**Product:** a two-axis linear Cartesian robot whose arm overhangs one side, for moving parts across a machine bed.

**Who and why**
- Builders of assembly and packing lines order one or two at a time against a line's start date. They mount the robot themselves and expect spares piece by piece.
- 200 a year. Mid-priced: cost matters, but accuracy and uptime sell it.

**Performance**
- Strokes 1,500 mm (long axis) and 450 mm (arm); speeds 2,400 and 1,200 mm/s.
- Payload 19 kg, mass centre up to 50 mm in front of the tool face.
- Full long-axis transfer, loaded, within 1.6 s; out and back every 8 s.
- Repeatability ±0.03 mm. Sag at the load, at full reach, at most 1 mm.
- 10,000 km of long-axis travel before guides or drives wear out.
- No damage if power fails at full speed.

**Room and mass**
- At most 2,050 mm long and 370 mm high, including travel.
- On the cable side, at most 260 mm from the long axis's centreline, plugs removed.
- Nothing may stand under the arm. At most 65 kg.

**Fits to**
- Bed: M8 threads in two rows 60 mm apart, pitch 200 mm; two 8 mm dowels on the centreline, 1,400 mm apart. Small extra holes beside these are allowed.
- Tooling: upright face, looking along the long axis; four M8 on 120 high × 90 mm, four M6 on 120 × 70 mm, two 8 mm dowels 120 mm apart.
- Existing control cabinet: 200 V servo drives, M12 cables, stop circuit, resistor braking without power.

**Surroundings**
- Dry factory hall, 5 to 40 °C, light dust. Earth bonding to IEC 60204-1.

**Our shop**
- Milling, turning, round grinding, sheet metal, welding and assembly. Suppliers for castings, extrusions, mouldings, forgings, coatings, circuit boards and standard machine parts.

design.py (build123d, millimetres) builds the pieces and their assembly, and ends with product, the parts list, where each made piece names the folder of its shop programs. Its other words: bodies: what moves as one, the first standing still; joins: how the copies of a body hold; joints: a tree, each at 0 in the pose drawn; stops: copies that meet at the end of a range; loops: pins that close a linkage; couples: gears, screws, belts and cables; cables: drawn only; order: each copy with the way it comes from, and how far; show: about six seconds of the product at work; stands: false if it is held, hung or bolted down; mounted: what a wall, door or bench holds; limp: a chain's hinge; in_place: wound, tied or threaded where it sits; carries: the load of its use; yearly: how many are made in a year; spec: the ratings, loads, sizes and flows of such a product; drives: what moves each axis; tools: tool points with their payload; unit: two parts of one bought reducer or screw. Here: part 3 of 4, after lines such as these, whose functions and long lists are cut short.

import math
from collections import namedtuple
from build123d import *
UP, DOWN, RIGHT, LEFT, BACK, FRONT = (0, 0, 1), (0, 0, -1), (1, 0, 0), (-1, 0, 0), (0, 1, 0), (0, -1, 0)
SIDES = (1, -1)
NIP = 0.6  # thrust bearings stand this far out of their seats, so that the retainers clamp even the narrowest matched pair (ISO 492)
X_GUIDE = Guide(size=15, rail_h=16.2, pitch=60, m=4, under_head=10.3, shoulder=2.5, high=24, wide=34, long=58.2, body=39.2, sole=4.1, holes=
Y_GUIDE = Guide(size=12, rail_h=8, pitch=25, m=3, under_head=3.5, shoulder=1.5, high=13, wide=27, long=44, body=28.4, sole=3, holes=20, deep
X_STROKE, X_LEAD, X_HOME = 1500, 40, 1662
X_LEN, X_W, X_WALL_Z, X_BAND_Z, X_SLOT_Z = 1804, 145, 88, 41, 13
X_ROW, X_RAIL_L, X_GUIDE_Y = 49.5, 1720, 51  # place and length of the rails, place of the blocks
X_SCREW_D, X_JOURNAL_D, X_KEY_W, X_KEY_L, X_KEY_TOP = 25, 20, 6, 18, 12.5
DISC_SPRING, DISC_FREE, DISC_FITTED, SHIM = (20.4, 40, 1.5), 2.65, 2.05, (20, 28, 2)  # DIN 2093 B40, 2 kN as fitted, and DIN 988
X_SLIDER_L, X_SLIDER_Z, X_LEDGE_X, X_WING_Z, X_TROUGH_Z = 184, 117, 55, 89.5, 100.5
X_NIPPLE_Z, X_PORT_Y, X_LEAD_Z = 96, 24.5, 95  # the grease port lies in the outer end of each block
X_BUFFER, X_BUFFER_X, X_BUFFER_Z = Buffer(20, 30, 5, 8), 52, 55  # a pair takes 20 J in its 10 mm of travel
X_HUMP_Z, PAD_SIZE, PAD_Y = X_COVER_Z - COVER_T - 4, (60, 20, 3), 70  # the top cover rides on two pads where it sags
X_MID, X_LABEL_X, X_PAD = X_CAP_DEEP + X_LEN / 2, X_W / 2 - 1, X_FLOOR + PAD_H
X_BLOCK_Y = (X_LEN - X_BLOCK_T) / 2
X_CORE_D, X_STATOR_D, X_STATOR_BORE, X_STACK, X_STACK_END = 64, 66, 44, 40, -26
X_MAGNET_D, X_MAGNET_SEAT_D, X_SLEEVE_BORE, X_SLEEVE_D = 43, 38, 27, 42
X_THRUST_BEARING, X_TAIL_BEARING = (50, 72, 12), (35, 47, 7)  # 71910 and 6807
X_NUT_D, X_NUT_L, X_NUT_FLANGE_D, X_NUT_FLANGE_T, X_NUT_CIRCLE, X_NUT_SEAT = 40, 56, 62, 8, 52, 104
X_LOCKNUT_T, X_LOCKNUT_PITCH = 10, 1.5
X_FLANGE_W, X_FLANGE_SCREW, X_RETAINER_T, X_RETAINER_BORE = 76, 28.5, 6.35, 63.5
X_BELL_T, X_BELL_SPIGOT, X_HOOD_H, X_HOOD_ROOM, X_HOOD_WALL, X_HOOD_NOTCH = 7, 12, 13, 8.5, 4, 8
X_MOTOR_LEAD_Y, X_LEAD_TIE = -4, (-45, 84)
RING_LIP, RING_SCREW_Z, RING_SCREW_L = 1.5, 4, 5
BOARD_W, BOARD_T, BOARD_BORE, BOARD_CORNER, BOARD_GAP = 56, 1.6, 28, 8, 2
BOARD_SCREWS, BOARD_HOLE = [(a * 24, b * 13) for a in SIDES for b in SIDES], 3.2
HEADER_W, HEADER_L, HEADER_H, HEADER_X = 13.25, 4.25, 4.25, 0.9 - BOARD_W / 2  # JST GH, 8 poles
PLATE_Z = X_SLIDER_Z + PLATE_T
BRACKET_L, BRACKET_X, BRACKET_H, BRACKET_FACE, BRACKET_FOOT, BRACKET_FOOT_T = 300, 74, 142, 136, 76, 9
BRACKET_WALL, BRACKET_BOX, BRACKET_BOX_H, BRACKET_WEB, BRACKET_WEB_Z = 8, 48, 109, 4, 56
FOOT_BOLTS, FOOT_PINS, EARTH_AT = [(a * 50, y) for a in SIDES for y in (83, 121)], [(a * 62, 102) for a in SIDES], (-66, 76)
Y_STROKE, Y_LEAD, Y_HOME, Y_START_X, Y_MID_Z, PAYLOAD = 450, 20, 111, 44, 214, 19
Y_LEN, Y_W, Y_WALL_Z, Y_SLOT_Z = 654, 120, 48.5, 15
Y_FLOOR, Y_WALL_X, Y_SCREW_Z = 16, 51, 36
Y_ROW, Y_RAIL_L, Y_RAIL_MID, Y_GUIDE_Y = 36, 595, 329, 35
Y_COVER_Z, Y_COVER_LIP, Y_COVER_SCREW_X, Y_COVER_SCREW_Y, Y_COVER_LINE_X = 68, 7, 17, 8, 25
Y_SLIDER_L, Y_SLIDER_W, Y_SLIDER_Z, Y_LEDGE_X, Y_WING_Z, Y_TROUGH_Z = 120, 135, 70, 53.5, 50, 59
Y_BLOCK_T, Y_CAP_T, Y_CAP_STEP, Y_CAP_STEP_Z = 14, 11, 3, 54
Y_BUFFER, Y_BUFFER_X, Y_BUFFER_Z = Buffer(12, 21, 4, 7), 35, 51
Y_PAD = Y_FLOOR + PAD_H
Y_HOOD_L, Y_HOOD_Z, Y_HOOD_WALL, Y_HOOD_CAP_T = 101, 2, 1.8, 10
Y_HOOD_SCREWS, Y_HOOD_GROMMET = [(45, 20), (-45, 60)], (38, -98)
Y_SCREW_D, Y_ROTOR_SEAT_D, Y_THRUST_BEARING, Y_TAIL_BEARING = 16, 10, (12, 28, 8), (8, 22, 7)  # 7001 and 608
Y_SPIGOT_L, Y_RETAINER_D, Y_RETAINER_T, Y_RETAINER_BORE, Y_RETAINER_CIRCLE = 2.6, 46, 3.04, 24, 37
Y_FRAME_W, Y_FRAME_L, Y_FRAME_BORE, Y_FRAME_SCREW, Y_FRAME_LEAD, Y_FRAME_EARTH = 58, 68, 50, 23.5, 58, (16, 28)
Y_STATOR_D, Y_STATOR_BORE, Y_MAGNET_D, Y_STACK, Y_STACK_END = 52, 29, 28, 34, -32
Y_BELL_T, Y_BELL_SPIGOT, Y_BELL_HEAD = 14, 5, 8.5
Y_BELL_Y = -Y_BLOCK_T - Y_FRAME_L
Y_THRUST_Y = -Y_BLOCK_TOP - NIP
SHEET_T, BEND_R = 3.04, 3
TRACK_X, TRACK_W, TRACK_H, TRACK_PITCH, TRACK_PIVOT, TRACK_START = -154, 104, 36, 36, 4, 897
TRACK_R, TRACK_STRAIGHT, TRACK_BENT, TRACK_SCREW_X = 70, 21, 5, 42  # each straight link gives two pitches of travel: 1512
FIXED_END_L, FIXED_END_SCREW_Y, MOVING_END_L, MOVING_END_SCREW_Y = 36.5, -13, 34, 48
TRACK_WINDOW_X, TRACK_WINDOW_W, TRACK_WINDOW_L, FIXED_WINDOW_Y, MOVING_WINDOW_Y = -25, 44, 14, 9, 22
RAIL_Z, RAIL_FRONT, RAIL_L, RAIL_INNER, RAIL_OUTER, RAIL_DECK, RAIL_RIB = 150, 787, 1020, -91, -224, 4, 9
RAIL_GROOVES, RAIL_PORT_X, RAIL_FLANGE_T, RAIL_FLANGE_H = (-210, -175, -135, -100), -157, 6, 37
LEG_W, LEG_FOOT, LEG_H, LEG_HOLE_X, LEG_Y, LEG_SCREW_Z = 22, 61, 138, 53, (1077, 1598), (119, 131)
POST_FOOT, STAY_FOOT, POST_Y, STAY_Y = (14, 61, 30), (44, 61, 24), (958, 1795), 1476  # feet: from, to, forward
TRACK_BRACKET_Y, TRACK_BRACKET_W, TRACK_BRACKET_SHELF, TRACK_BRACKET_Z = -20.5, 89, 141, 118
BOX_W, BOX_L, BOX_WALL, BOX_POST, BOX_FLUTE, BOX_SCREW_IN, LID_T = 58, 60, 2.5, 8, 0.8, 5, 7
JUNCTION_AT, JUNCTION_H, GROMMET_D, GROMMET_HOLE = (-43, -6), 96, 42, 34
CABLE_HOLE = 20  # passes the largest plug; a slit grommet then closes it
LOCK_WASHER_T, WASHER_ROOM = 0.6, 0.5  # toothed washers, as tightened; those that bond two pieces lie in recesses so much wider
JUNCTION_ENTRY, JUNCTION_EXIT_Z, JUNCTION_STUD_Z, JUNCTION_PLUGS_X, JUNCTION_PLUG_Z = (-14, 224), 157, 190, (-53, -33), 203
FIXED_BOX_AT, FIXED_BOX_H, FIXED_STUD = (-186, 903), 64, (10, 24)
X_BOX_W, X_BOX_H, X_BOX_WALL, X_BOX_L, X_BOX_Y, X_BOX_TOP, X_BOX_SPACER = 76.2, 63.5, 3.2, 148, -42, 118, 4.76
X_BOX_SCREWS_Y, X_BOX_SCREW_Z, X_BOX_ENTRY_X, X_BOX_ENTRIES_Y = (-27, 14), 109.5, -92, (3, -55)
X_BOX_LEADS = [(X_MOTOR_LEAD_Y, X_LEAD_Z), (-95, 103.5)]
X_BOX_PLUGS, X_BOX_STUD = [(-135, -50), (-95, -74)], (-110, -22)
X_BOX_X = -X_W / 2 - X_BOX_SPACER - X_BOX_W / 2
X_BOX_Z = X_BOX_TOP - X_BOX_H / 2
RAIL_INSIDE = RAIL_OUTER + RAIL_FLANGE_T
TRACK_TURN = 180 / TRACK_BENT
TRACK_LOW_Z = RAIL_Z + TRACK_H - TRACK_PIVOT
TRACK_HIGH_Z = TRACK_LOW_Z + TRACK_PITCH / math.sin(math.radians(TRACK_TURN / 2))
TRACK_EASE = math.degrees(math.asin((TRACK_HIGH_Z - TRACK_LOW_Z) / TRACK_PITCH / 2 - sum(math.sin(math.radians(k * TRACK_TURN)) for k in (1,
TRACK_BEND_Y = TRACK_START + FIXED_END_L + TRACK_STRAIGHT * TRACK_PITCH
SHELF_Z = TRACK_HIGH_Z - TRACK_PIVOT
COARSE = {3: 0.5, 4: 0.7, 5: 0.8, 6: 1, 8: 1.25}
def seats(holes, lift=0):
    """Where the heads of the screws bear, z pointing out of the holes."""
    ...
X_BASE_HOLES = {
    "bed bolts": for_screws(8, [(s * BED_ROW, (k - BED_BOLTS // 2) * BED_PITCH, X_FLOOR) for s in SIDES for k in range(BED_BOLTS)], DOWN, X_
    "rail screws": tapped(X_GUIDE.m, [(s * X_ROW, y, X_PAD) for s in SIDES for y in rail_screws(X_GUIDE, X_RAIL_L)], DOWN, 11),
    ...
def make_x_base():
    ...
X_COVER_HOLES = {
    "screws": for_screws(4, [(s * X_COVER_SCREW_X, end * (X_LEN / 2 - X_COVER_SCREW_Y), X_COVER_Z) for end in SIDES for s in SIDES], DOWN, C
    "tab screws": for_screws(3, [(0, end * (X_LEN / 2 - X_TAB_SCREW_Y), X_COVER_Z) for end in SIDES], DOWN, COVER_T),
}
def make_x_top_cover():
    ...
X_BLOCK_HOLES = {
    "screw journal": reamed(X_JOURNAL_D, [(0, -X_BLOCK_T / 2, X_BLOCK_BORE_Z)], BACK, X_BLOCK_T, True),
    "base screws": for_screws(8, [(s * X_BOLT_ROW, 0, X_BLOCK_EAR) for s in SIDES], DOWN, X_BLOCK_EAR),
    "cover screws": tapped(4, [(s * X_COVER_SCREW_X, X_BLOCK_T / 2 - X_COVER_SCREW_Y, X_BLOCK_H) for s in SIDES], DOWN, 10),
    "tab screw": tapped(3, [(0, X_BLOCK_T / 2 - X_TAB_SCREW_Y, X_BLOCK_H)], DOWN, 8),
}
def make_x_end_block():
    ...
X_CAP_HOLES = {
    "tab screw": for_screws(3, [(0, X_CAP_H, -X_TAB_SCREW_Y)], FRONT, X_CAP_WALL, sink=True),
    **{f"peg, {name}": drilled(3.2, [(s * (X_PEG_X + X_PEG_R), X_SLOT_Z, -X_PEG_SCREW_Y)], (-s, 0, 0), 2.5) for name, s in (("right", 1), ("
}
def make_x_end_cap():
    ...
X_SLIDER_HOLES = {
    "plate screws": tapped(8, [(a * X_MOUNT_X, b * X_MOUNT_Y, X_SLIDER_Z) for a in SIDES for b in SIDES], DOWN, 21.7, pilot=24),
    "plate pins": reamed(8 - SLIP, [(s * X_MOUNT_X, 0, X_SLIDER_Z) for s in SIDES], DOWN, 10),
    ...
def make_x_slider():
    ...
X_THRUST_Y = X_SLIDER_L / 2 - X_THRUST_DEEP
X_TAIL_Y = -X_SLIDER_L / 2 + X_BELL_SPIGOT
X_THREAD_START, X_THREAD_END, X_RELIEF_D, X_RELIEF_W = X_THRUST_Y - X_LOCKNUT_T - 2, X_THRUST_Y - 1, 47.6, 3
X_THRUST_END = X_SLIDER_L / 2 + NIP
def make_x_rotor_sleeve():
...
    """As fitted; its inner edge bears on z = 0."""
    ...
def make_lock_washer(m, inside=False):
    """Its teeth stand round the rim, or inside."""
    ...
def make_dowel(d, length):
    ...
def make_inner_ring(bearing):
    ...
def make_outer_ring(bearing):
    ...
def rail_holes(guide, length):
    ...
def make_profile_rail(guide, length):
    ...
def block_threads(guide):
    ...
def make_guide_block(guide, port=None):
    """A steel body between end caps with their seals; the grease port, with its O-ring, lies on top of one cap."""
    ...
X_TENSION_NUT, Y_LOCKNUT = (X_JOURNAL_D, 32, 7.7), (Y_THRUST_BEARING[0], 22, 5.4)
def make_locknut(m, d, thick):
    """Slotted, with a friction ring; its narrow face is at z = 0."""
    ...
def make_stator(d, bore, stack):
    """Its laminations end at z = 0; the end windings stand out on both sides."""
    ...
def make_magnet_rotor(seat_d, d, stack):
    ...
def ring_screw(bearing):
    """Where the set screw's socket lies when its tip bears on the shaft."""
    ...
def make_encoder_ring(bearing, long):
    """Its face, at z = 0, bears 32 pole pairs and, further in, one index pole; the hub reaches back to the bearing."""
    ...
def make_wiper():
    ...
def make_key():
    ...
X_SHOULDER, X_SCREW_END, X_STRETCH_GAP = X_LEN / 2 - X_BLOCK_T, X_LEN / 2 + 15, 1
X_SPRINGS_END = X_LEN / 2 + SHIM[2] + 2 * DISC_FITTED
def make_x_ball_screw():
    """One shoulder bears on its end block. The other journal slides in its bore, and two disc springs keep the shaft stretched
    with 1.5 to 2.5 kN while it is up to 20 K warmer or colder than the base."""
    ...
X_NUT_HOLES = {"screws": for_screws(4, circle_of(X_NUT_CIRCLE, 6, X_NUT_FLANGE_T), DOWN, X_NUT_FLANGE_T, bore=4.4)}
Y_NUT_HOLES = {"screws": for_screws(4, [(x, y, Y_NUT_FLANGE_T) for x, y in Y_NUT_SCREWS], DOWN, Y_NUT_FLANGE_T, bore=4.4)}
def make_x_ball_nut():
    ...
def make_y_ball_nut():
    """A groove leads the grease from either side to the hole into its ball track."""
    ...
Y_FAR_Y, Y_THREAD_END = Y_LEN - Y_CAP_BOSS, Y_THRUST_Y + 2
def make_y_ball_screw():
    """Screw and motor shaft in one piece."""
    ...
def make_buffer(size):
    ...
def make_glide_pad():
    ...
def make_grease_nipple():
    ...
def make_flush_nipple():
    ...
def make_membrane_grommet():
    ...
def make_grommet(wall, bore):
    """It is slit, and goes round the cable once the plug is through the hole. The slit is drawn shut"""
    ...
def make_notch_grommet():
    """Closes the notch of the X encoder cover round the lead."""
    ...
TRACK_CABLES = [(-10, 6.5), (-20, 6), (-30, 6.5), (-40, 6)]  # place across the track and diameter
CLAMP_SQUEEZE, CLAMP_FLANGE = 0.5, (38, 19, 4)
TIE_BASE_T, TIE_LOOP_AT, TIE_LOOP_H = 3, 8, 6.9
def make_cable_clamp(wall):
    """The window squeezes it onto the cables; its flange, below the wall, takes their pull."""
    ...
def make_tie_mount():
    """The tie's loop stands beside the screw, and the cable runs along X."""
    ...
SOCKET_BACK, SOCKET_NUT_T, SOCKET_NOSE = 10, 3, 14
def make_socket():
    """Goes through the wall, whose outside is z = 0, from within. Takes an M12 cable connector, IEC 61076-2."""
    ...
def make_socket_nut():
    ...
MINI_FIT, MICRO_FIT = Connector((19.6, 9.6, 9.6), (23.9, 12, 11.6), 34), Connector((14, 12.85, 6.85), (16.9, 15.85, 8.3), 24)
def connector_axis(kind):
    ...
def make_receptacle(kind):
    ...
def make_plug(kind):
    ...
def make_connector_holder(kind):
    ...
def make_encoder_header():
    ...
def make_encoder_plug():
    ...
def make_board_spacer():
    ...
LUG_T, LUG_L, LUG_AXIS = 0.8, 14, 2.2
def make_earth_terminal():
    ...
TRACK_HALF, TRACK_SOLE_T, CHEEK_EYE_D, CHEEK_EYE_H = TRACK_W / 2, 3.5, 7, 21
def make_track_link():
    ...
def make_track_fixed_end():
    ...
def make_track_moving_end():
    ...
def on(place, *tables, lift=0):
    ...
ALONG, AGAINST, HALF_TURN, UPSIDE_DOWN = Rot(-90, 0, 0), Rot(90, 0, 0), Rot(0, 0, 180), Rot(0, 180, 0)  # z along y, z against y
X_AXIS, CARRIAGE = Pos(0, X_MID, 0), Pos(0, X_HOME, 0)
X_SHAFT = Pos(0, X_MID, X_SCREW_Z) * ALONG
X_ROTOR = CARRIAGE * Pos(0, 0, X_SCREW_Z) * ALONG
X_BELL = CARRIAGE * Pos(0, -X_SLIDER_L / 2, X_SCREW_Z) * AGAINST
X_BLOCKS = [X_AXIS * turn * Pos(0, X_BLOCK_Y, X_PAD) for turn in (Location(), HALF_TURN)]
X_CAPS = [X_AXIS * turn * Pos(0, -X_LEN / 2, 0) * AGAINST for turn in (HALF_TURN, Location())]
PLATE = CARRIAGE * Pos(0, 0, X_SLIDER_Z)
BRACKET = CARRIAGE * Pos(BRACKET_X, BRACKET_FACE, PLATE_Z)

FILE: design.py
Y_AXIS = Plane((Y_START_X, X_HOME + BRACKET_FACE, Y_MID_Z), x_dir=DOWN, z_dir=FRONT).location
Y_SLIDER = Y_AXIS * Pos(0, Y_HOME, 0)
Y_SHAFT = Y_AXIS * Pos(0, 0, Y_SCREW_Z) * ALONG
Y_BLOCK, Y_CAP = Y_AXIS * AGAINST, Y_AXIS * Pos(0, Y_LEN, 0) * HALF_TURN * AGAINST
Y_FRAME, Y_HOOD = Y_BLOCK * Pos(0, Y_SCREW_Z, Y_BLOCK_T), Y_BLOCK * Pos(0, 0, Y_BLOCK_T)
Y_BELL, Y_NUT = Y_FRAME * Pos(0, 0, Y_FRAME_L), Y_SHAFT * Pos(0, 0, Y_HOME - Y_SLIDER_L / 2) * UPSIDE_DOWN
BOARDS = [X_BELL * Pos(0, 0, X_BELL_T + BOARD_GAP), Y_BELL * Pos(0, 0, Y_BELL_T + BOARD_GAP) * HALF_TURN]
HEADERS = [board * Pos(HEADER_X, 0, BOARD_T) for board in BOARDS]
X_RING, Y_RING = X_BELL * Pos(0, 0, X_BELL_T), Y_BELL * Pos(0, 0, Y_BELL_T)
X_RAILS, Y_RAILS = [X_AXIS * Pos(s * X_ROW, 0, X_PAD) for s in SIDES], [Y_AXIS * Pos(s * Y_ROW, Y_RAIL_MID, Y_PAD) for s in SIDES]
X_GUIDES, Y_GUIDES = ([slider * turn * Pos(s * row, y, pad) for turn in (Location(), HALF_TURN) for s in SIDES]
                      for slider, row, y, pad in ((CARRIAGE, X_ROW, X_GUIDE_Y, X_PAD), (Y_SLIDER, Y_ROW, Y_GUIDE_Y, Y_PAD)))
X_FRONT_JOURNAL = X_SHAFT * UPSIDE_DOWN
RAIL = Pos(0, RAIL_FRONT, 0)
TRACK_BRACKET = CARRIAGE * Pos(-X_W / 2, TRACK_BRACKET_Y, 0)
JUNCTION = CARRIAGE * Pos(*JUNCTION_AT, JUNCTION_Z)
FIXED_BOX = Pos(*FIXED_BOX_AT, RAIL_Z - RAIL_RIB - FIXED_BOX_H)
X_BOX = CARRIAGE * Pos(X_BOX_X, X_BOX_Y, X_BOX_Z)
FIXED_END, MOVING_END = Pos(TRACK_X, TRACK_START, TRACK_LOW_Z), Pos(TRACK_X, TRACK_BEND_Y, TRACK_HIGH_Z) * Rot(180, 0, 0)
SOCKETS = on(FIXED_BOX, FIXED_BOX_HOLES["sockets"])  # X motor, X encoder, Y motor, Y encoder
X_BOX_FLOOR, JUNCTION_FRONT, JUNCTION_BACK = X_BOX_TOP - X_BOX_H + X_BOX_WALL, JUNCTION_AT[1] - BOX_L / 2 + BOX_WALL + BOX_FLUTE, JUNCTION_AT[1] + BOX_L / 2 - BOX_WALL
CONNECTORS = [CARRIAGE * plane.location for plane in (*[Plane((x, y, X_BOX_FLOOR), x_dir=FRONT, z_dir=UP) for x, y in X_BOX_PLUGS],
                                                      *[Plane((x, JUNCTION_FRONT, JUNCTION_PLUG_Z), x_dir=DOWN, z_dir=BACK) for x in JUNCTION_PLUGS_X])]  # in the same order
TIE_MOUNTS = [*[TRACK_BRACKET * Plane((-SHEET_T, y, z), x_dir=DOWN if y < 0 else UP, z_dir=LEFT).location for _, y, z in TRACK_BRACKET_HOLES["tie mounts"].points],
              CARRIAGE * Plane(X_SLIDER_HOLES["tie mount"].points[0], x_dir=UP, z_dir=FRONT).location]
EARTH_POINTS = [CARRIAGE * Pos(*EARTH_AT, PLATE_Z + BRACKET_FOOT_T) * Rot(0, 0, -90), Y_FRAME * Plane(Y_FRAME_HOLES["earth"].points[0], x_dir=UP, z_dir=RIGHT).location]
EARTH_STUDS = [CARRIAGE * Pos(*X_BOX_STUD, X_BOX_FLOOR) * HALF_TURN, CARRIAGE * Plane((JUNCTION_AT[0], JUNCTION_BACK, JUNCTION_STUD_Z), x_dir=UP, z_dir=FRONT).location,
               FIXED_BOX * Plane((FIXED_STUD[0], BOX_L / 2 - BOX_WALL, FIXED_STUD[1]), x_dir=UP, z_dir=FRONT).location]
ON_WASHER, ON_TERMINAL = Pos(0, 0, LOCK_WASHER_T), Pos(0, 0, LOCK_WASHER_T + LUG_T)


def track_turns(rolled=0):
    """The angle of each hinge when so many links, whole or half, have rolled from the lower run to the upper."""
    half = bool(rolled % 1)
    ends = [TRACK_EASE, TRACK_TURN - TRACK_EASE] if half else [TRACK_TURN / 2, TRACK_TURN]
    bend = [*ends, *[TRACK_TURN] * (TRACK_BENT - 3 + half), *reversed(ends)]
    return ([0] * (TRACK_STRAIGHT - math.ceil(rolled)) + bend + [0] * math.floor(rolled))[:-1]


def link_places():
    places = [FIXED_END * Pos(0, FIXED_END_L - TRACK_PITCH, 0)]
    for turn in track_turns():
        places.append(places[-1] * Pos(0, TRACK_PITCH, 0) * Rot(turn, 0, 0))
    return places[1:]


LINKS = link_places()


if __name__ == "__main__":
    cap_screw = {size: make_cap_screw(*size) for size in ((3, 8), (3, 10), (3, 25), (4, 8), (4, 10), (4, 16), (4, 20), (4, 25), (4, 50), (4, 80), (5, 10), (5, 110), (8, 30), (8, 60))}
    sunk_screw = {size: make_countersunk_screw(*size) for size in ((3, 10), (3, 12), (4, 12), (4, 20))}
    bolt, contact_washer, dowel, small_dowel = make_hexagon_bolt(25), make_contact_washer(), make_dowel(8, 20), make_dowel(4, 12)
    x_rail, y_rail, x_guide_block, y_guide_block = make_profile_rail(X_GUIDE, X_RAIL_L), make_profile_rail(Y_GUIDE, Y_RAIL_L), make_guide_block(X_GUIDE, X_PORT_Y), make_guide_block(Y_GUIDE)
    x_end_block, x_end_cap, key, x_locknut, disc_spring = make_x_end_block(), make_x_end_cap(), make_key(), make_locknut(*X_TENSION_NUT), make_disc_spring()
    x_buffer, y_buffer, nipple, flush_nipple = make_buffer(X_BUFFER), make_buffer(Y_BUFFER), make_grease_nipple(), make_flush_nipple()
    inner, outer = ({b: make(b) for b in (X_THRUST_BEARING, X_TAIL_BEARING, Y_THRUST_BEARING, Y_TAIL_BEARING)} for make in (make_inner_ring, make_outer_ring))
    x_thrust = [X_ROTOR * Pos(0, 0, X_THRUST_Y + k * X_THRUST_BEARING[2]) for k in (0, 1)]
    x_tail = X_ROTOR * Pos(0, 0, X_TAIL_Y - X_TAIL_BEARING[2])
    y_thrust = [Y_SHAFT * Pos(0, 0, Y_THRUST_Y + k * Y_THRUST_BEARING[2]) for k in (0, 1)]
    y_tails = [Y_SHAFT * Pos(0, 0, y) for y in (Y_BELL_Y + Y_BELL_SPIGOT - Y_TAIL_BEARING[2], Y_FAR_Y)]
    board, spacer, header, header_plug = make_encoder_board(), make_board_spacer(), make_encoder_header(), make_encoder_plug()
    socket, socket_nut, membrane, cable_grommet, lead_grommet = make_socket(), make_socket_nut(), make_membrane_grommet(), make_grommet(X_BOX_WALL, 7), make_grommet(X_BOX_WALL, 4)
    receptacle, plug, holder = ({kind: make(kind) for kind in (MINI_FIT, MICRO_FIT)} for make in (make_receptacle, make_plug, make_connector_holder))
    button = {size: make_button_screw(*size) for size in ((3, 6), (3, 10), (4, 8), (4, 12))}
    lock_washer, earth_washer, cover_washer, terminal, nyloc, tie_mount, pad = make_lock_washer(5), make_lock_washer(4), make_lock_washer(5, True), make_earth_terminal(), make_nyloc_nut(), make_tie_mount(), make_glide_pad()
    link, leg, post, x_box_cap = make_track_link(), make_rail_leg(), make_rail_post(), make_x_connector_cap()
    grease_plug, peg_screw, set_screw = make_set_screw(4, 4), make_set_screw(3, 6), make_set_screw(3, RING_SCREW_L)
    base_earth, x_box_seats = on(X_AXIS, X_BASE_HOLES["earth"]), on(CARRIAGE, X_SLIDER_HOLES["box screws"], lift=X_BOX_SPACER + X_BOX_WALL)

    assembly = Compound(children=[
        X_AXIS * make_x_base(),  # X base-1
        *[p * x_rail for p in X_RAILS],  # X guide rail
        *[p * cap_screw[4, 20] for rail in X_RAILS for p in on(rail, rail_holes(X_GUIDE, X_RAIL_L))],  # X rail screw
        *[p * x_end_block for p in X_BLOCKS],  # X end block
        *[p * Pos(0, 0, -10) * dowel for p in X_BLOCKS],  # Dowel
        *[p * cap_screw[8, 60] for b in X_BLOCKS for p in on(b, X_BLOCK_HOLES["base screws"])],  # End block screw
        X_SHAFT * make_x_ball_screw(),  # X ball screw-1
        *[X_SHAFT * Pos(0, 0, end * X_BLOCK_Y) * key for end in SIDES],  # Key
        X_FRONT_JOURNAL * tube(SHIM[0], SHIM[1], X_LEN / 2, X_LEN / 2 + SHIM[2]),  # Support washer-1
        *[X_FRONT_JOURNAL * p * disc_spring for p in (Pos(0, 0, X_LEN / 2 + SHIM[2]), Pos(0, 0, X_SPRINGS_END) * UPSIDE_DOWN)],  # Disc spring
        *[p * x_locknut for p in (X_SHAFT * Pos(0, 0, X_LEN / 2), X_FRONT_JOURNAL * Pos(0, 0, X_SPRINGS_END))],  # Tension nut
        X_AXIS * make_x_top_cover(),  # X top cover-1
        *[p * sunk_screw[4, 12] for p in on(X_AXIS, X_COVER_HOLES["screws"])],  # X cover screw
        *[p * x_end_cap for p in X_CAPS],  # X end cap
        *[p * sunk_screw[3, 12] for c in X_CAPS for p in on(c, X_CAP_HOLES["tab screw"])],  # End cap screw
        *[p * peg_screw for p in on(X_AXIS, X_BASE_HOLES["peg screws, right"], X_BASE_HOLES["peg screws, left"])],  # Peg screw

        CARRIAGE * make_x_slider(),  # X slider-1
        *[CARRIAGE * Pos(0, s * PAD_Y, X_HUMP_Z) * pad for s in SIDES],  # Glide pad
        *[p * x_guide_block for p in X_GUIDES],  # X guide block
        *[p * cap_screw[4, 50] for p in on(CARRIAGE, X_SLIDER_HOLES["block screws, inner"], X_SLIDER_HOLES["block screws, outer"])],  # X block screw
        *[p * x_buffer for p in on(CARRIAGE, X_SLIDER_HOLES["buffers, back"], X_SLIDER_HOLES["buffers, front"])],  # X buffer
        *[p * nipple for p in on(CARRIAGE, X_SLIDER_HOLES["nipples, back"], X_SLIDER_HOLES["nipples, front"])],  # Grease nipple
        *[p * grease_plug for p in on(CARRIAGE, X_SLIDER_HOLES["grease, right"], X_SLIDER_HOLES["grease, left"]) + on(Y_SLIDER, Y_SLIDER_HOLES["grease risers"])],  # Grease plug
        X_ROTOR * Pos(0, 0, X_STACK_END) * make_stator(X_STATOR_D, X_STATOR_BORE, X_STACK),  # X stator-1
        X_ROTOR * Pos(0, 0, X_STACK_END) * make_magnet_rotor(X_MAGNET_SEAT_D, X_MAGNET_D, X_STACK),  # X rotor-1
        X_ROTOR * make_x_rotor_sleeve(),  # X rotor sleeve-1
        *[p * inner[X_THRUST_BEARING] for p in x_thrust],  # X thrust bearing inner ring
        *[p * outer[X_THRUST_BEARING] for p in x_thrust],  # X thrust bearing outer ring
        X_ROTOR * Pos(0, 0, X_THRUST_Y - X_LOCKNUT_T) * make_x_rotor_locknut(),  # X rotor locknut-1
        X_ROTOR * Pos(0, 0, X_THRUST_END) * make_x_bearing_retainer(),  # X bearing retainer-1
        *[p * cap_screw[4, 16] for p in on(CARRIAGE, X_SLIDER_HOLES["motor flange, back"], lift=NIP + X_RETAINER_T)],  # X retainer screw
        X_ROTOR * Pos(0, 0, X_NUT_SEAT) * make_x_ball_nut(),  # X ball nut-1
        *[p * cap_screw[4, 10] for p in on(X_ROTOR * Pos(0, 0, X_NUT_SEAT), X_NUT_HOLES["screws"])],  # X nut screw
        x_tail * inner[X_TAIL_BEARING],  # X tail bearing inner ring-1
        x_tail * outer[X_TAIL_BEARING],  # X tail bearing outer ring-1
        X_BELL * make_x_end_bell(),  # X end bell-1

        X_RING * make_encoder_ring(X_TAIL_BEARING, X_BELL_T + X_BELL_SPIGOT - X_TAIL_BEARING[2]),  # X encoder ring-1
        *[p * set_screw for p in (X_RING * ring_screw(X_TAIL_BEARING), Y_RING * ring_screw(Y_TAIL_BEARING))],  # Ring set screw
        X_RING * make_x_encoder_cover(),  # X encoder cover-1
        X_RING * Pos(0, 0, X_HOOD_H) * make_wiper(),  # Felt wiper-1
        X_RING * make_notch_grommet(),  # Notch grommet-1
        *[p * cap_screw[4, 25] for p in on(X_RING, X_HOOD_HOLES["screws"])],  # X bell screw
        *[p * board for p in BOARDS],  # Encoder board
        *[p * Pos(x, y, -BOARD_GAP) * spacer for p in BOARDS for x, y in BOARD_SCREWS],  # Board spacer
        *[p * Pos(x, y, BOARD_T) * cap_screw[3, 8] for p in BOARDS for x, y in BOARD_SCREWS],  # Board screw
        *[p * header for p in HEADERS],  # Encoder header
        *[p * header_plug for p in HEADERS],  # Encoder lead plug

        PLATE * make_xy_plate(),  # XY plate-1
        *[p * dowel for p in on(CARRIAGE, X_SLIDER_HOLES["plate pins"], lift=-10)],  # Dowel
        *[p * cap_screw[8, 30] for p in on(PLATE, PLATE_HOLES["slider screws"])],  # Plate screw
        BRACKET * make_xy_bracket(),  # XY bracket-1
        *[p * dowel for p in on(PLATE, PLATE_HOLES["bracket pins"], lift=-11)],  # Dowel
        *[p * dowel for p in on(Y_AXIS, Y_BASE_HOLES["bracket pins"], lift=-9)],  # Dowel
        *[p * contact_washer for p in on(PLATE, PLATE_HOLES["bracket bolts"], lift=BRACKET_FOOT_T) + on(Y_AXIS, Y_BASE_HOLES["bracket bolts"], lift=BRACKET_WALL)],  # Contact washer
        *[p * bolt for p in on(PLATE, PLATE_HOLES["bracket bolts"], lift=BRACKET_FOOT_T + WASHER_T) + on(Y_AXIS, Y_BASE_HOLES["bracket bolts"], lift=BRACKET_WALL + WASHER_T)],  # Bracket bolt

        Y_AXIS * make_y_base(),  # Y base-1
        *[p * y_rail for p in Y_RAILS],  # Y guide rail
        *[p * cap_screw[3, 10] for rail in Y_RAILS for p in on(rail, rail_holes(Y_GUIDE, Y_RAIL_L))],  # Y rail screw
        Y_SLIDER * make_y_slider(),  # Y slider-1
        *[p * y_guide_block for p in Y_GUIDES],  # Y guide block
        *[p * cap_screw[3, 25] for p in on(Y_SLIDER, Y_SLIDER_HOLES["block screws, inner"], Y_SLIDER_HOLES["block screws, outer"])],  # Y block screw
        *[p * flush_nipple for p in on(Y_SLIDER, Y_SLIDER_HOLES["grease, right"], Y_SLIDER_HOLES["grease, left"])],  # Flush grease nipple
        Y_SHAFT * make_y_ball_screw(),  # Y ball screw-1
        Y_NUT * make_y_ball_nut(),  # Y ball nut-1
        *[p * cap_screw[4, 16] for p in on(Y_NUT, Y_NUT_HOLES["screws"])],  # Y nut screw
        Y_BLOCK * make_y_bearing_block(),  # Y bearing block-1
        Y_CAP * make_y_end_cap(),  # Y end cap-1
        *[p * small_dowel for p in on(Y_AXIS, Y_BASE_HOLES["end pins, motor"], Y_BASE_HOLES["end pins, far"], lift=-7)],  # Small dowel
        *[p * cap_screw[4, 16] for p in on(Y_BLOCK, Y_BLOCK_HOLES["base screws"]) + on(Y_CAP, Y_CAP_HOLES["base screws"])],  # Y end screw
        *[p * y_buffer for p in on(Y_BLOCK, Y_BLOCK_HOLES["buffers"]) + on(Y_CAP, Y_CAP_HOLES["buffers"])],  # Y buffer
        *[p * inner[Y_THRUST_BEARING] for p in y_thrust],  # Y thrust bearing inner ring
        *[p * outer[Y_THRUST_BEARING] for p in y_thrust],  # Y thrust bearing outer ring
        *[p * inner[Y_TAIL_BEARING] for p in y_tails],  # Y tail bearing inner ring
        *[p * outer[Y_TAIL_BEARING] for p in y_tails],  # Y tail bearing outer ring
        Y_FRAME * Pos(0, 0, Y_SPIGOT_L + NIP) * make_locknut(*Y_LOCKNUT),  # Y locknut-1
        Y_FRAME * Pos(0, 0, Y_SPIGOT_L + NIP) * make_y_bearing_retainer(),  # Y bearing retainer-1
        *[p * button[3, 10] for p in on(Y_BLOCK, Y_BLOCK_HOLES["retainer screws"], lift=NIP + Y_RETAINER_T)],  # Y retainer screw
        Y_SHAFT * Pos(0, 0, Y_STACK_END) * make_stator(Y_STATOR_D, Y_STATOR_BORE, Y_STACK),  # Y stator-1
        Y_SHAFT * Pos(0, 0, Y_STACK_END) * make_magnet_rotor(Y_ROTOR_SEAT_D, Y_MAGNET_D, Y_STACK),  # Y rotor-1
        Y_FRAME * make_y_motor_frame(),  # Y motor frame-1
        Y_BELL * make_y_end_bell(),  # Y end bell-1
        *[p * cap_screw[4, 80] for p in on(Y_BELL, Y_BELL_HOLES["flange screws"])],  # Y motor screw
        Y_RING * make_encoder_ring(Y_TAIL_BEARING, Y_BELL_T + Y_BELL_SPIGOT - Y_TAIL_BEARING[2]),  # Y encoder ring-1
        Y_HOOD * make_y_motor_cover(),  # Y motor cover-1
        *[p * cover_washer for p in on(Y_BLOCK, Y_BLOCK_HOLES["bond washers"], lift=-LOCK_WASHER_T)],  # Cover washer
        Y_HOOD * seats(Y_HOOD_HOLES["grommet"])[0] * make_grommet(Y_HOOD_WALL, 10),  # Motor cover grommet-1
        Y_HOOD * Pos(0, 0, Y_HOOD_L) * make_y_motor_cap(),  # Y motor cap-1
        *[p * cap_screw[5, 110] for p in on(Y_HOOD * Pos(0, 0, Y_HOOD_L), Y_HOOD_CAP_HOLES["screws"])],  # Motor cap screw
        Y_AXIS * make_y_front_cover(),  # Y front cover-1
        *[p * sunk_screw[3, 10] for p in on(Y_AXIS, *Y_COVER_HOLES.values())],  # Y cover screw

        TRACK_BRACKET * make_track_bracket(),  # Track bracket-1
        *[p * lock_washer for p in on(TRACK_BRACKET, TRACK_BRACKET_CUT["plate screws"])],  # Lock washer
        *[p * cap_screw[5, 10] for p in on(TRACK_BRACKET, TRACK_BRACKET_CUT["plate screws"], lift=LOCK_WASHER_T)],  # Track bracket screw
        *[p * tie_mount for p in TIE_MOUNTS],  # Tie mount
        *[p * Pos(0, 0, TIE_BASE_T) * button[3, 6] for p in TIE_MOUNTS],  # Tie mount screw
        on(TRACK_BRACKET, TRACK_BRACKET_CUT["grommet"])[0] * make_grommet(SHEET_T, 13),  # Bracket grommet-1
        *[p * cable_grommet for p in on(X_BOX, X_BOX_HOLES["cable entries"])],  # Cable grommet
        JUNCTION * make_junction_box(),  # Junction box-1
        JUNCTION * UPSIDE_DOWN * make_junction_box_foot(),  # Junction box foot-1
        JUNCTION * Pos(0, 0, JUNCTION_H) * make_junction_box_lid(),  # Junction box lid-1
        FIXED_BOX * make_fixed_connector_box(),  # Fixed connector box-1
        FIXED_BOX * UPSIDE_DOWN * make_fixed_box_lid(),  # Fixed box lid-1
        *[p * sunk_screw[4, 20] for b in (JUNCTION * UPSIDE_DOWN, JUNCTION * Pos(0, 0, JUNCTION_H), FIXED_BOX * UPSIDE_DOWN) for p in on(b, LID_SCREWS)],  # Box screw
        *[p * sunk_screw[4, 20] for p in on(RAIL, RAIL_HOLES["box screws"])],  # Box screw
        *[p * cap_screw[4, 16] for p in on(PLATE, PLATE_HOLES["junction box"], lift=LID_T)],  # Junction foot screw
        *[p * membrane for p in (*on(JUNCTION, JUNCTION_HOLES["grommet"]), JUNCTION * Pos(0, 0, JUNCTION_H + LID_T))],  # Membrane grommet
        X_BOX * make_x_connector_box(),  # X connector box-1
        CARRIAGE * Plane.YZ.offset(-X_W / 2 - X_BOX_SPACER).location * make_x_connector_spacer(),  # X connector spacer-1
        *[p * ON_WASHER * cap_screw[4, 16] for p in x_box_seats],  # X box screw
        *[X_BOX * turn * Pos(0, -X_BOX_L / 2, 0) * AGAINST * x_box_cap for turn in (HALF_TURN, Location())],  # X connector cap
        *[p * cap_screw[3, 8] for p in on(X_BOX, X_BOX_HOLES["cap screws"])],  # Connector cap screw
        *[p * lead_grommet for p in on(X_BOX, X_BOX_HOLES["leads"])],  # Lead grommet
        on(JUNCTION, JUNCTION_HOLES["leads"])[0] * make_grommet(BOX_WALL, 10),  # Junction grommet-1
        *[p * socket for p in SOCKETS[0::2]],  # Motor socket
        *[p * socket for p in SOCKETS[1::2]],  # Encoder socket
        *[p * socket_nut for p in SOCKETS],  # Socket nut
        *[p * receptacle[MINI_FIT] for p in CONNECTORS[0::2]],  # Motor receptacle
        *[p * plug[MINI_FIT] for p in CONNECTORS[0::2]],  # Motor plug
        *[p * holder[MINI_FIT] for p in CONNECTORS[0::2]],  # Motor plug holder
        *[p * receptacle[MICRO_FIT] for p in CONNECTORS[1::2]],  # Encoder receptacle
        *[p * plug[MICRO_FIT] for p in CONNECTORS[1::2]],  # Encoder plug
        *[p * holder[MICRO_FIT] for p in CONNECTORS[1::2]],  # Encoder plug holder
        *[p * earth_washer for p in EARTH_POINTS + EARTH_STUDS + base_earth + x_box_seats + on(FIXED_BOX, FIXED_BOX_HOLES["top ports"])[2:]],  # Earth washer
        *[p * ON_WASHER * terminal for p in EARTH_POINTS + EARTH_STUDS],  # Earth terminal
        *[p * cap_screw[4, 8] for p in (*[q * ON_TERMINAL for q in EARTH_POINTS], base_earth[0] * ON_WASHER)],  # Earth screw
        *[p * button[4, 12] for p in on(X_BOX, X_BOX_HOLES["earth"]) + on(JUNCTION, JUNCTION_HOLES["earth"]) + on(FIXED_BOX, FIXED_BOX_HOLES["earth"])],  # Earth stud
        *[p * ON_TERMINAL * nyloc for p in EARTH_STUDS],  # Earth nut

        RAIL * make_track_rail(),  # Track rail-1
        *[Pos(RAIL_INSIDE, y, 0) * leg for y in LEG_Y],  # Rail leg
        *[Pos(RAIL_INSIDE, y, 0) * post for y in POST_Y],  # Rail post
        Pos(RAIL_INSIDE, STAY_Y, 0) * make_rail_stay(),  # Rail stay-1
        *[p * UPSIDE_DOWN * cap_screw[4, 8] for p in on(RAIL, RAIL_HOLES["leg screws"], lift=-RAIL_FLANGE_T - SHEET_T)],  # Leg screw
        RAIL * Pos(*RAIL_WINDOW, RAIL_Z) * make_cable_clamp(RAIL_RIB),  # Rail cable clamp-1
        TRACK_BRACKET * Pos(*SHELF_WINDOW, SHELF_Z) * make_cable_clamp(SHEET_T),  # Shelf cable clamp-1
        FIXED_END * make_track_fixed_end(),  # Track fixed end-1
        *[p * link for p in LINKS],  # Track link
        MOVING_END * make_track_moving_end(),  # Track moving end-1
        *[p * button[4, 8] for p in on(RAIL, RAIL_HOLES["track screws"], lift=TRACK_SOLE_T)],  # Track screw
        *[p * button[4, 12] for p in on(TRACK_BRACKET, SHELF_HOLES["track screws"], lift=TRACK_SOLE_T)],  # Shelf screw
        *[p * UPSIDE_DOWN * nyloc for p in on(TRACK_BRACKET, SHELF_HOLES["track screws"], lift=-SHEET_T)],  # Shelf nut
    ])


# ---------------------------------------------------------------- product

def copies(name, last, first=1):
    return [f"{name}-{k}" for k in range(first, last + 1)]


def made(material, finish, *names, **more):
    return {name: {"folder": name.lower().replace(" ", "_"), "material": material, "finish": finish, **more} for name in names}


def standard(size, *names, **more):
    return {name: {"bought": size, **more} for name in names}


def bought(what, finish, material, grams, **more):
    return {"bought": what, "finish": finish, "material": material, "grams": grams, **more}


def thread(male, d, pitch, start, end, at=(0, 0)):
    return {"male": male, "d": d, "pitch": pitch, "from": [*at, start], "to": [*at, end]}


def guide_set(axis, what, guide, rail_grams, block_grams):
    threads = [thread(False, guide.m, COARSE[guide.m], z, z - guide.deep, (x, y)) for x, y, z in block_threads(guide)]
    return {f"{axis} guide rail": bought(what, "steel", "bearing steel 100Cr6", rail_grams),
            f"{axis} guide block": bought(what, "steel", "bearing steel 100Cr6", block_grams, threads=threads)}


def ring_thread(bearing):
    ends = [list((ring_screw(bearing) * Pos(0, 0, z)).position) for z in (0, -RING_SCREW_L)]
    return {"male": False, "d": 3, "pitch": COARSE[3], "from": ends[0], "to": ends[1]}


def bearing(name, what, inner_grams, outer_grams):
    return {f"{name} {ring} ring": bought(what, "steel", "bearing steel 100Cr6", grams) for ring, grams in (("inner", inner_grams), ("outer", outer_grams))}


def rings(name, k):
    return [f"{name} inner ring-{k}", f"{name} outer ring-{k}"]


def put(names, way=None, travel=40, then=None):
    step = {"put": [names] if isinstance(names, str) else names}
    if then:
        return {**step, "path": [[travel * v for v in way], then]}
    return {**step, "from": way, "travel": travel} if way else step


def group(name, steps, way, travel):
    return [{"group": name, "steps": steps}, put("@" + name, way, travel)]


def fit_guides(axis, screws, above, end, travel):
    """The rails are screwed down, the first against its shoulder; the blocks then slide on from their transport rails, balls retained."""
    return [put(copies(f"{axis} guide rail", 2), above, 100), put(copies(f"{axis} rail screw", screws), above, 100),
            put(copies(f"{axis} guide block", 4, 3), end, travel), put(copies(f"{axis} guide block", 2), end, travel)]


def fit_connector(name, k, lying, way, travel, then):
    """A mated pair is tied to its holder, which is stuck to the box; lying is the way from receptacle to plug."""
    return [{"group": f"{name} connector {k}", "steps": [put(f"{name} plug holder-{k}"), put(f"{name} plug-{k}", lying), put(f"{name} receptacle-{k}", [-v for v in lying])]},
            put(f"@{name} connector {k}", way, travel, then)]


def fit_stud(k, outside, then):
    inside = [-v for v in outside]
    return [put(f"Earth stud-{k}", outside), *[put(name, inside, 12, then) for name in (f"Earth washer-{k + 2}", f"Earth terminal-{k + 2}", f"Earth nut-{k}")]]


def fit_encoder(k, ring, way, key_way, plug_way):
    return [put(ring, way), put(f"Ring set screw-{k}", key_way, 50), put(copies("Board spacer", 4 * k, 4 * k - 3), way),
            *group(f"encoder {k}", [put(f"Encoder board-{k}"), put(f"Encoder header-{k}", way, 20), put(f"Encoder lead plug-{k}", plug_way, 20)], way, 40),
            put(copies("Board screw", 4 * k, 4 * k - 3), way)]


def cable(d, *points, finish="black rubber"):
    return {"d": d, "finish": finish, "through": [list(p) for p in points]}


def track_cable(k, *onward):
    """From a socket of the fixed box up into the track, round its bend, and down through the track bracket's shelf."""
    lane, d = TRACK_CABLES[k]
    x, high, start = TRACK_X + lane, -12, (SOCKETS[k] * Pos(0, 0, -SOCKET_BACK)).position
    along = lambda body, place, y: (body, tuple((place * Pos(lane, y, high)).position), tuple(Plane(place).y_dir))
    rise, drop, flange = TRACK_START + FIXED_WINDOW_Y, TRACK_BEND_Y - MOVING_WINDOW_Y - X_HOME, CLAMP_FLANGE[2]
    loop = [("frame", (start.X + 21, (start.Y + 3 * rise) / 4, start.Z + 22), UP)] * (k > 1)
    return cable(d, ("frame", tuple(start), RIGHT), *loop, ("frame", (x, rise, RAIL_Z - RAIL_RIB - flange), UP), ("frame", (x, rise, RAIL_Z), UP), along("frame", FIXED_END, FIXED_WINDOW_Y + 22),
                 *[along(f"link {k}", place, TRACK_PITCH / 2) for k, place in enumerate(LINKS, 1)],
                 along("x carriage", MOVING_END, MOVING_WINDOW_Y - 21), *carried((x, drop, SHELF_Z - SHEET_T, DOWN), (x, drop, SHELF_Z - SHEET_T - flange, DOWN), *onward))


def pins(k, out, aside=0):
    """Where a cable enters a connector's receptacle, or with out leaves its plug."""
    kind = (MINI_FIT, MICRO_FIT)[k % 2]
    return (*(CARRIAGE.inverse() * CONNECTORS[k] * Pos(kind.mated * out, aside, connector_axis(kind))).position, tuple(Plane(CONNECTORS[k]).x_dir))


def earth_lead(place, body, *onward):
    """From the barrel of a ring terminal."""
    return cable(2, (body, tuple((place * ON_WASHER * Pos(LUG_L, 0, LUG_AXIS)).position), tuple(Plane(place).x_dir)), *onward, finish="green rubber")


def carried(*points):
    """Points of a cable on the carriage, y from the middle of the X slider."""
    return [("x carriage", (x, X_HOME + y, z), way) for x, y, z, way in points]


def out_to_motor(k, aside, up):
    """From a plug in the junction box, side by side with the others, into the Y motor cover."""
    x, y, z, _ = pins(k, True)
    return [(x + aside / 2, y + 14, EXIT_Z + up, BACK), (EXIT_X + aside, JUNCTION_BACK - 2, EXIT_Z + up, BACK), (EXIT_X + aside, JUNCTION_BACK + 4, EXIT_Z + up, BACK),
            (HOOD_X + aside, HOOD_Y - 2, HOOD_Z + up, BACK), (HOOD_X + aside, HOOD_Y + 4, HOOD_Z + up, BACK)]


def backwards(points):
    return [(x, y, z, tuple(-v for v in way)) for x, y, z, way in reversed(points)]


def roll(start, rolled):
    """The carriage moves two pitches for each link that rolls through the track's bend; its first and its middle hinge find their own angle."""
    first = TRACK_STRAIGHT + 1 - math.ceil(max(start, rolled))
    free = (first, first + (TRACK_BENT + 1) // 2)
    hinges = {f"track {k}": now - home for k, (now, home) in enumerate(zip(track_turns(rolled), track_turns()), 1) if k not in free}
    return {"x": -2 * TRACK_PITCH * rolled, **hinges}


def transfer(start, end, y_start, y_end):
    count, step = round(2 * abs(end - start)), math.copysign(0.5, end - start)
    return [{"move": {**roll(start + step * (k - 1), start + step * k), "y": y_start + (y_end - y_start) * k / count}, "steady": True,
             "seconds": round(0.035 + 0.1 / min(k, count + 1 - k), 2)} for k in range(1, count + 1)]


ANODISED, COVER_GREY, CAST_GREY, BRIGHT = "#e6e7e8 anodised", "#d3d1ce anodised", "#c2bebb paint", "zinc steel"
X_SCREW_SET, Y_SCREW_SET = "ball screw 25 x 40 C5 with nut and wipers, ends machined", "ball screw 16 x 20 with nut and wipers, motor journal machined"
X_MOTOR, Y_MOTOR = (f"frameless AC servo motor {w} W 200 V, {t} N m at 3000 rpm, 3600 rpm at most" for w, t in ((400, 1.27), (200, 0.64)))
X_GUIDE_SET = f"profile rail guide size 15, {X_RAIL_L} long, with two sealed and preloaded blocks, each C 9.8 kN, C0 12.7 kN"
Y_GUIDE_SET = f"miniature profile rail guide size 12, {Y_RAIL_L} long, with two long sealed blocks with oil reservoirs, each C 4.3 kN, C0 6.2 kN"
TRACK = f"cable track, covered, 104 x 36, R{TRACK_R}"
MOTOR_CONNECTOR, ENCODER_CONNECTOR = "latching connector Mini-Fit Jr, 4 poles 600 V 9 A", "latching connector Micro-Fit 3.0, 8 poles 250 V 5 A"
SOCKET_THREADS = [thread(True, SOCKET_THREAD, SOCKET_PITCH, SOCKET_NOSE, -BOX_WALL)]
LINK_COUNT, X_RAIL_SCREWS, Y_RAIL_SCREWS = len(LINKS), len(X_BASE_HOLES["rail screws"].points), len(Y_BASE_HOLES["rail screws"].points)
DROP_X, ENTRY_Y, ENTRY_Z, EXIT_X, EXIT_Z = -X_W / 2 - SHEET_T - TIE_LOOP_H, *JUNCTION_ENTRY, JUNCTION_AT[0], JUNCTION_EXIT_Z
TIE_X, TIE_Y, (LEAD_Y, LEAD_Z) = X_LEAD_TIE[0] - TIE_LOOP_AT, -X_SLIDER_L / 2 - TIE_LOOP_H, X_BOX_LEADS[1]
MOTOR_DROP_Y, ENCODER_DROP_Y = X_BOX_ENTRIES_Y
HOOD_X, HOOD_Y, HOOD_Z = Y_START_X + Y_HOOD_GROMMET[1], BRACKET_FACE - Y_COVER_Z, Y_MID_Z - Y_HOOD_GROMMET[0]
Y_SHAFT_Y, Y_LEAD_X = BRACKET_FACE - Y_SCREW_Z, Y_START_X - Y_BLOCK_T - Y_FRAME_LEAD
Y_HEADER_X = Y_START_X + Y_BELL_Y - Y_BELL_T - BOARD_GAP - BOARD_T - HEADER_H / 2

product = {
    "name": "Two-axis Cartesian robot with a rotating-nut X axis",
    "yearly": 200,
    "pieces": {
        **made("aluminium 6063-T6", ANODISED, "X base", "X slider", "Y base", "Y slider", "XY bracket", "Y motor cover", "Track rail",
               "Junction box", "Fixed connector box", "X connector box"),
        **made("aluminium 6063-T6", COVER_GREY, "X top cover", "Y front cover"),
        **made("aluminium 6063-T6", "aluminium", "Y motor frame"),
        **made("aluminium 6061-T6", ANODISED, "XY plate"),
        **made("aluminium 6061-T6", "aluminium", "X end block", "X end bell", "Y end bell", "X encoder cover"),
        **made("aluminium 6061-T6", CAST_GREY, "Y bearing block", "Y end cap", "Y motor cap", "Junction box lid", "Junction box foot", "Fixed box lid", "X connector cap"),
        **made("aluminium 5052-H32", "aluminium", "X connector spacer"),
        **made("steel C45", "blackened steel", "X rotor sleeve", threads=[thread(True, X_THRUST_BEARING[0], X_LOCKNUT_PITCH, X_THREAD_START, X_THREAD_END)]),
        **made("steel C45", "blackened steel", "X rotor locknut", threads=[thread(False, X_THRUST_BEARING[0], X_LOCKNUT_PITCH, 0, X_LOCKNUT_T)]),
        **made("steel DC01", "zinc steel", "X bearing retainer", "Y bearing retainer", "Track bracket", "Rail leg", "Rail post", "Rail stay"),
        **made("ABS", "#c2bebb plastic", "X end cap"),
        **made("FR4", "green", "Encoder board"),
        "X ball screw": bought(X_SCREW_SET, "steel", "steel C45", 6300, threads=[thread(True, X_JOURNAL_D, 1, s * X_SCREW_END, s * (nut - 3)) for s, nut in zip(SIDES, (X_LEN / 2, X_SPRINGS_END))]),
        "X ball nut": bought(X_SCREW_SET, "steel", "case-hardening steel 16MnCr5", 450),
        "Y ball screw": bought(Y_SCREW_SET, "steel", "steel C45", 1000, threads=[thread(True, Y_THRUST_BEARING[0], 1, Y_STACK_END, Y_THREAD_END)]),
        "Y ball nut": bought(Y_SCREW_SET, "steel", "case-hardening steel 16MnCr5", 300),
        "X stator": bought(X_MOTOR, "copper", "electrical steel M270-35A", 640), "X rotor": bought(X_MOTOR, "blackened steel", "steel", 100),
        "Y stator": bought(Y_MOTOR, "copper", "electrical steel M270-35A", 400), "Y rotor": bought(Y_MOTOR, "blackened steel", "steel", 140),
        **{f"{axis} encoder ring": bought(f"encoder magnet ring, 32 pole pairs and one index pole, bore {size[0]}", "blackened steel", "steel", grams, threads=[ring_thread(size)])
           for axis, size, grams in (("X", X_TAIL_BEARING, 50), ("Y", Y_TAIL_BEARING, 85))},
        **guide_set("X", X_GUIDE_SET, X_GUIDE, 2410, 150), **guide_set("Y", Y_GUIDE_SET, Y_GUIDE, 350, 50),
        # The thrust bearings are matched pairs, mounted back to back
        **bearing("X thrust bearing", "sealed angular contact ball bearing 71910-2RZ, 50 x 72 x 12", 50, 80),
        **bearing("X tail bearing", "sealed ball bearing 6807-2RZ, 35 x 47 x 7", 11, 16),
        **bearing("Y thrust bearing", "sealed angular contact ball bearing 7001-2RZ, 12 x 28 x 8", 7, 14),
        **standard("BEARING 608", "Y tail bearing inner ring", "Y tail bearing outer ring"),
        **{name: bought(f"self-locking bearing nut M{m}x1, {d} x {thick}", "blackened steel", "steel", grams, threads=[thread(False, m, 1, 0, thick)])
           for name, (m, d, thick), grams in (("Tension nut", X_TENSION_NUT, 23), ("Y locknut", Y_LOCKNUT, 9))},
        "Glide pad": bought("self-adhesive nylon glide pad 60 x 20 x 3", "white plastic", "PA6", 4),
        "Key": bought("parallel key DIN 6885 6 x 6 x 18", "steel", "steel C45", 5),
        "Disc spring": bought(f"disc spring DIN 2093 B40, 40 x 20.4 x 1.5, free height {DISC_FREE}", "blackened steel", "spring steel", 11),
        "Support washer": bought("support washer DIN 988 20 x 28 x 2", "steel", "spring steel", 5),
        "Felt wiper": bought("felt wiper ring for a 25 shaft, 33 x 3", "#d8d2c2 felt", "felt", 0.5),

        **{f"{axis} buffer": bought(f"urethane buffer {size.d} x {size.long} with M{size.m} stud", "black rubber", "TPU", grams, threads=[thread(True, size.m, COARSE[size.m], 0, -size.stud)])
           for axis, size, grams in (("X", X_BUFFER, 15), ("Y", Y_BUFFER, 4))},
        "Grease nipple": bought("grease nipple DIN 71412 M6", "brass", "brass", 3, threads=[thread(True, 6, 1, 0, -5.5)]),
        "Flush grease nipple": bought("flush grease nipple M6", "steel", "steel", 1, threads=[thread(True, 6, 1, 0, -6)]),
        "Track link": bought(TRACK, "#2e2e30 plastic", "PA6-GF30", 36), "Track fixed end": bought(TRACK, "#2e2e30 plastic", "PA6-GF30", 48),
        "Track moving end": bought(TRACK, "#2e2e30 plastic", "PA6-GF30", 62),
        "Membrane grommet": bought("membrane grommet for a 34 hole", "black rubber", "rubber EPDM", 4),
        **{f"{name} grommet": bought(f"slit grommet for a {CABLE_HOLE} hole in a {wall:.1f} wall, bore {bore}", "black rubber", "rubber EPDM", 2) for name, wall, bore in (
            ("Cable", X_BOX_WALL, 7), ("Lead", X_BOX_WALL, 4), ("Bracket", SHEET_T, 13), ("Junction", BOX_WALL, 10), ("Motor cover", Y_HOOD_WALL, 10))},
        "Notch grommet": bought("slit edge grommet for a notch of 8, bore 3.5", "black rubber", "rubber EPDM", 0.5),
        **{f"{name} cable clamp": bought(f"slit strain-relief insert 44 x 14 for four cables, wall {wall}", "black rubber", "rubber NBR", grams) for name, wall, grams in (("Rail", 9, 9), ("Shelf", 3, 5))},
        "Tie mount": bought("screw mount with cable tie", "white plastic", "PA6", 1),
        "Lock washer": bought("toothed lock washer DIN 6797 A5.3", "zinc steel", "spring steel", 0.3),
        "Earth washer": bought("toothed lock washer DIN 6797 A4.3", "zinc steel", "spring steel", 0.2),
        "Cover washer": bought("toothed lock washer DIN 6797 J5.3", "zinc steel", "spring steel", 0.3),
        "Contact washer": bought("serrated contact washer NF E 25-511, 8.2 x 16 x 1.4", "zinc steel", "spring steel", 1.6),
        "Socket nut": bought("panel nut M12x1, 15 across flats", "nickel", "brass", 2, threads=[thread(False, SOCKET_THREAD, SOCKET_PITCH, 0, SOCKET_NUT_T)]),
        "Motor socket": bought("M12 panel connector, S-coded, 3 poles and earth, 630 V 12 A", "nickel", "brass", 14, threads=SOCKET_THREADS),
        "Encoder socket": bought("M12 panel connector, A-coded, 8 poles 30 V 2 A", "nickel", "brass", 14, threads=SOCKET_THREADS),
        **{f"Motor {half}": bought(MOTOR_CONNECTOR, "white plastic", "PA6 V0", 2) for half in ("receptacle", "plug")},
        **{f"Encoder {half}": bought(ENCODER_CONNECTOR, "black plastic", "PA6 V0", 1.5) for half in ("receptacle", "plug")},
        **{f"{name} plug holder": bought("self-adhesive mount 16 x 16 with cable tie", "white plastic", "PA6", 1.5) for name in ("Motor", "Encoder")},
        **{name: bought("connector JST GH, 8 poles 50 V 1 A", "white plastic", "PA6", 0.3) for name in ("Encoder header", "Encoder lead plug")},
        "Board spacer": bought("nylon spacer 3.2 x 6 x 2", "white plastic", "PA6", 0.1),
        "Earth terminal": bought("ring terminal M4, 0.5 to 1.5 mm2", "tin", "copper", 1),
        **standard("ISO4762 M3x8", "Board screw", "Connector cap screw"), **standard("ISO4762 M3x10", "Y rail screw"), **standard("ISO4762 M3x25", "Y block screw"),
        **standard("ISO4762 M4x8", "Leg screw", "Earth screw"), **standard("ISO4762 M4x10", "X nut screw"),
        **standard("ISO4762 M4x16", "X retainer screw", "Y nut screw", "Y end screw", "Junction foot screw", "X box screw"),
        **standard("ISO4762 M4x20", "X rail screw"), **standard("ISO4762 M4x25", "X bell screw"), **standard("ISO4762 M4x50", "X block screw"),
        **standard("ISO4762 M4x80", "Y motor screw"), **standard("ISO4762 M5x110", "Motor cap screw"),
        **standard("ISO4762 M5x10", "Track bracket screw"), **standard("ISO4762 M8x30", "Plate screw", finish=BRIGHT), **standard("ISO4762 M8x60", "End block screw"),
        **standard("ISO10642 M3x10", "Y cover screw", finish=BRIGHT), **standard("ISO10642 M3x12", "End cap screw", finish=BRIGHT),
        **standard("ISO10642 M4x12", "X cover screw"), **standard("ISO10642 M4x20", "Box screw", finish=BRIGHT),
        **standard("ISO7380 M3x6", "Tie mount screw"), **standard("ISO7380 M3x10", "Y retainer screw"),
        **standard("ISO7380 M4x8", "Track screw", finish=BRIGHT), **standard("ISO7380 M4x12", "Shelf screw", "Earth stud", finish=BRIGHT),
        **standard("ISO10511 M4", "Shelf nut", "Earth nut"), **standard("ISO4026 M3x5", "Ring set screw"), **standard("ISO4026 M3x6", "Peg screw"), **standard("ISO4026 M4x4", "Grease plug"),
        **standard("ISO4017 M8x25", "Bracket bolt", finish=BRIGHT), **standard("ISO2338 8x20", "Dowel"), **standard("ISO2338 4x12", "Small dowel"),
    },
    "bodies": {
        "frame": ["X base-1"],
        "x carriage": [
            "X slider-1", *copies("Glide pad", 2), *copies("X guide block", 4), *copies("X block screw", 16),
            *copies("X buffer", 4), *copies("Grease nipple", 4), *copies("Grease plug", 4), "X stator-1", *copies("X thrust bearing outer ring", 2),
            "X bearing retainer-1", *copies("X retainer screw", 4), "X tail bearing outer ring-1", "X end bell-1", "X encoder cover-1", "Felt wiper-1", "Notch grommet-1", *copies("X bell screw", 4),
            *copies("Encoder board", 2), *copies("Board spacer", 8), *copies("Board screw", 8), *copies("Encoder header", 2), *copies("Encoder lead plug", 2),
            "XY plate-1", *copies("Dowel", 8, 3), *copies("Plate screw", 4), "XY bracket-1", *copies("Contact washer", 8), *copies("Bracket bolt", 8),
            *copies("Earth washer", 4), *copies("Earth washer", 8, 7), *copies("Earth terminal", 4), *copies("Earth screw", 2), *copies("Earth stud", 2), *copies("Earth nut", 2),
            *copies("Lock washer", 2), *copies("Tie mount", 4), *copies("Tie mount screw", 4), *copies("Lead grommet", 2), "Junction grommet-1", "Shelf cable clamp-1",
            "Y base-1", *copies("Y guide rail", 2), *copies("Y rail screw", Y_RAIL_SCREWS), "Y bearing block-1", "Y end cap-1", *copies("Small dowel", 4), *copies("Y end screw", 8), *copies("Y buffer", 4),
            *copies("Y thrust bearing outer ring", 2), *copies("Y tail bearing outer ring", 2), "Y bearing retainer-1", *copies("Y retainer screw", 4), "Y stator-1",
            "Y motor frame-1", "Y end bell-1", *copies("Y motor screw", 4), "Y motor cover-1", *copies("Cover washer", 2), "Motor cover grommet-1", "Y motor cap-1", *copies("Motor cap screw", 2),
            "Y front cover-1", *copies("Y cover screw", 4), "Track bracket-1", *copies("Track bracket screw", 2), "Bracket grommet-1", *copies("Cable grommet", 2),
            "Junction box-1", "Junction box foot-1", "Junction box lid-1", *copies("Box screw", 8), *copies("Junction foot screw", 2), *copies("Membrane grommet", 2),
            "X connector box-1", "X connector spacer-1", *copies("X box screw", 2), *copies("X connector cap", 2), *copies("Connector cap screw", 4),
            *[f"{name} {half}-{k}" for name in ("Motor", "Encoder") for half in ("receptacle", "plug", "plug holder") for k in (1, 2)],
            "Track moving end-1", *copies("Shelf screw", 2), *copies("Shelf nut", 2)],
        "x rotor": ["X rotor sleeve-1", "X rotor-1", *copies("X thrust bearing inner ring", 2), "X rotor locknut-1", "X ball nut-1", *copies("X nut screw", 6),
                    "X tail bearing inner ring-1", "X encoder ring-1", "Ring set screw-1"],
        "y slider": ["Y slider-1", *copies("Y guide block", 4), *copies("Y block screw", 16), *copies("Grease plug", 6, 5), *copies("Flush grease nipple", 2),
                     "Y ball nut-1", *copies("Y nut screw", 4)],
        "y screw": ["Y ball screw-1", "Y rotor-1", *copies("Y thrust bearing inner ring", 2), *copies("Y tail bearing inner ring", 2), "Y locknut-1", "Y encoder ring-1", "Ring set screw-2"],
        **{f"link {k}": [f"Track link-{k}"] for k in range(1, LINK_COUNT + 1)},
    },
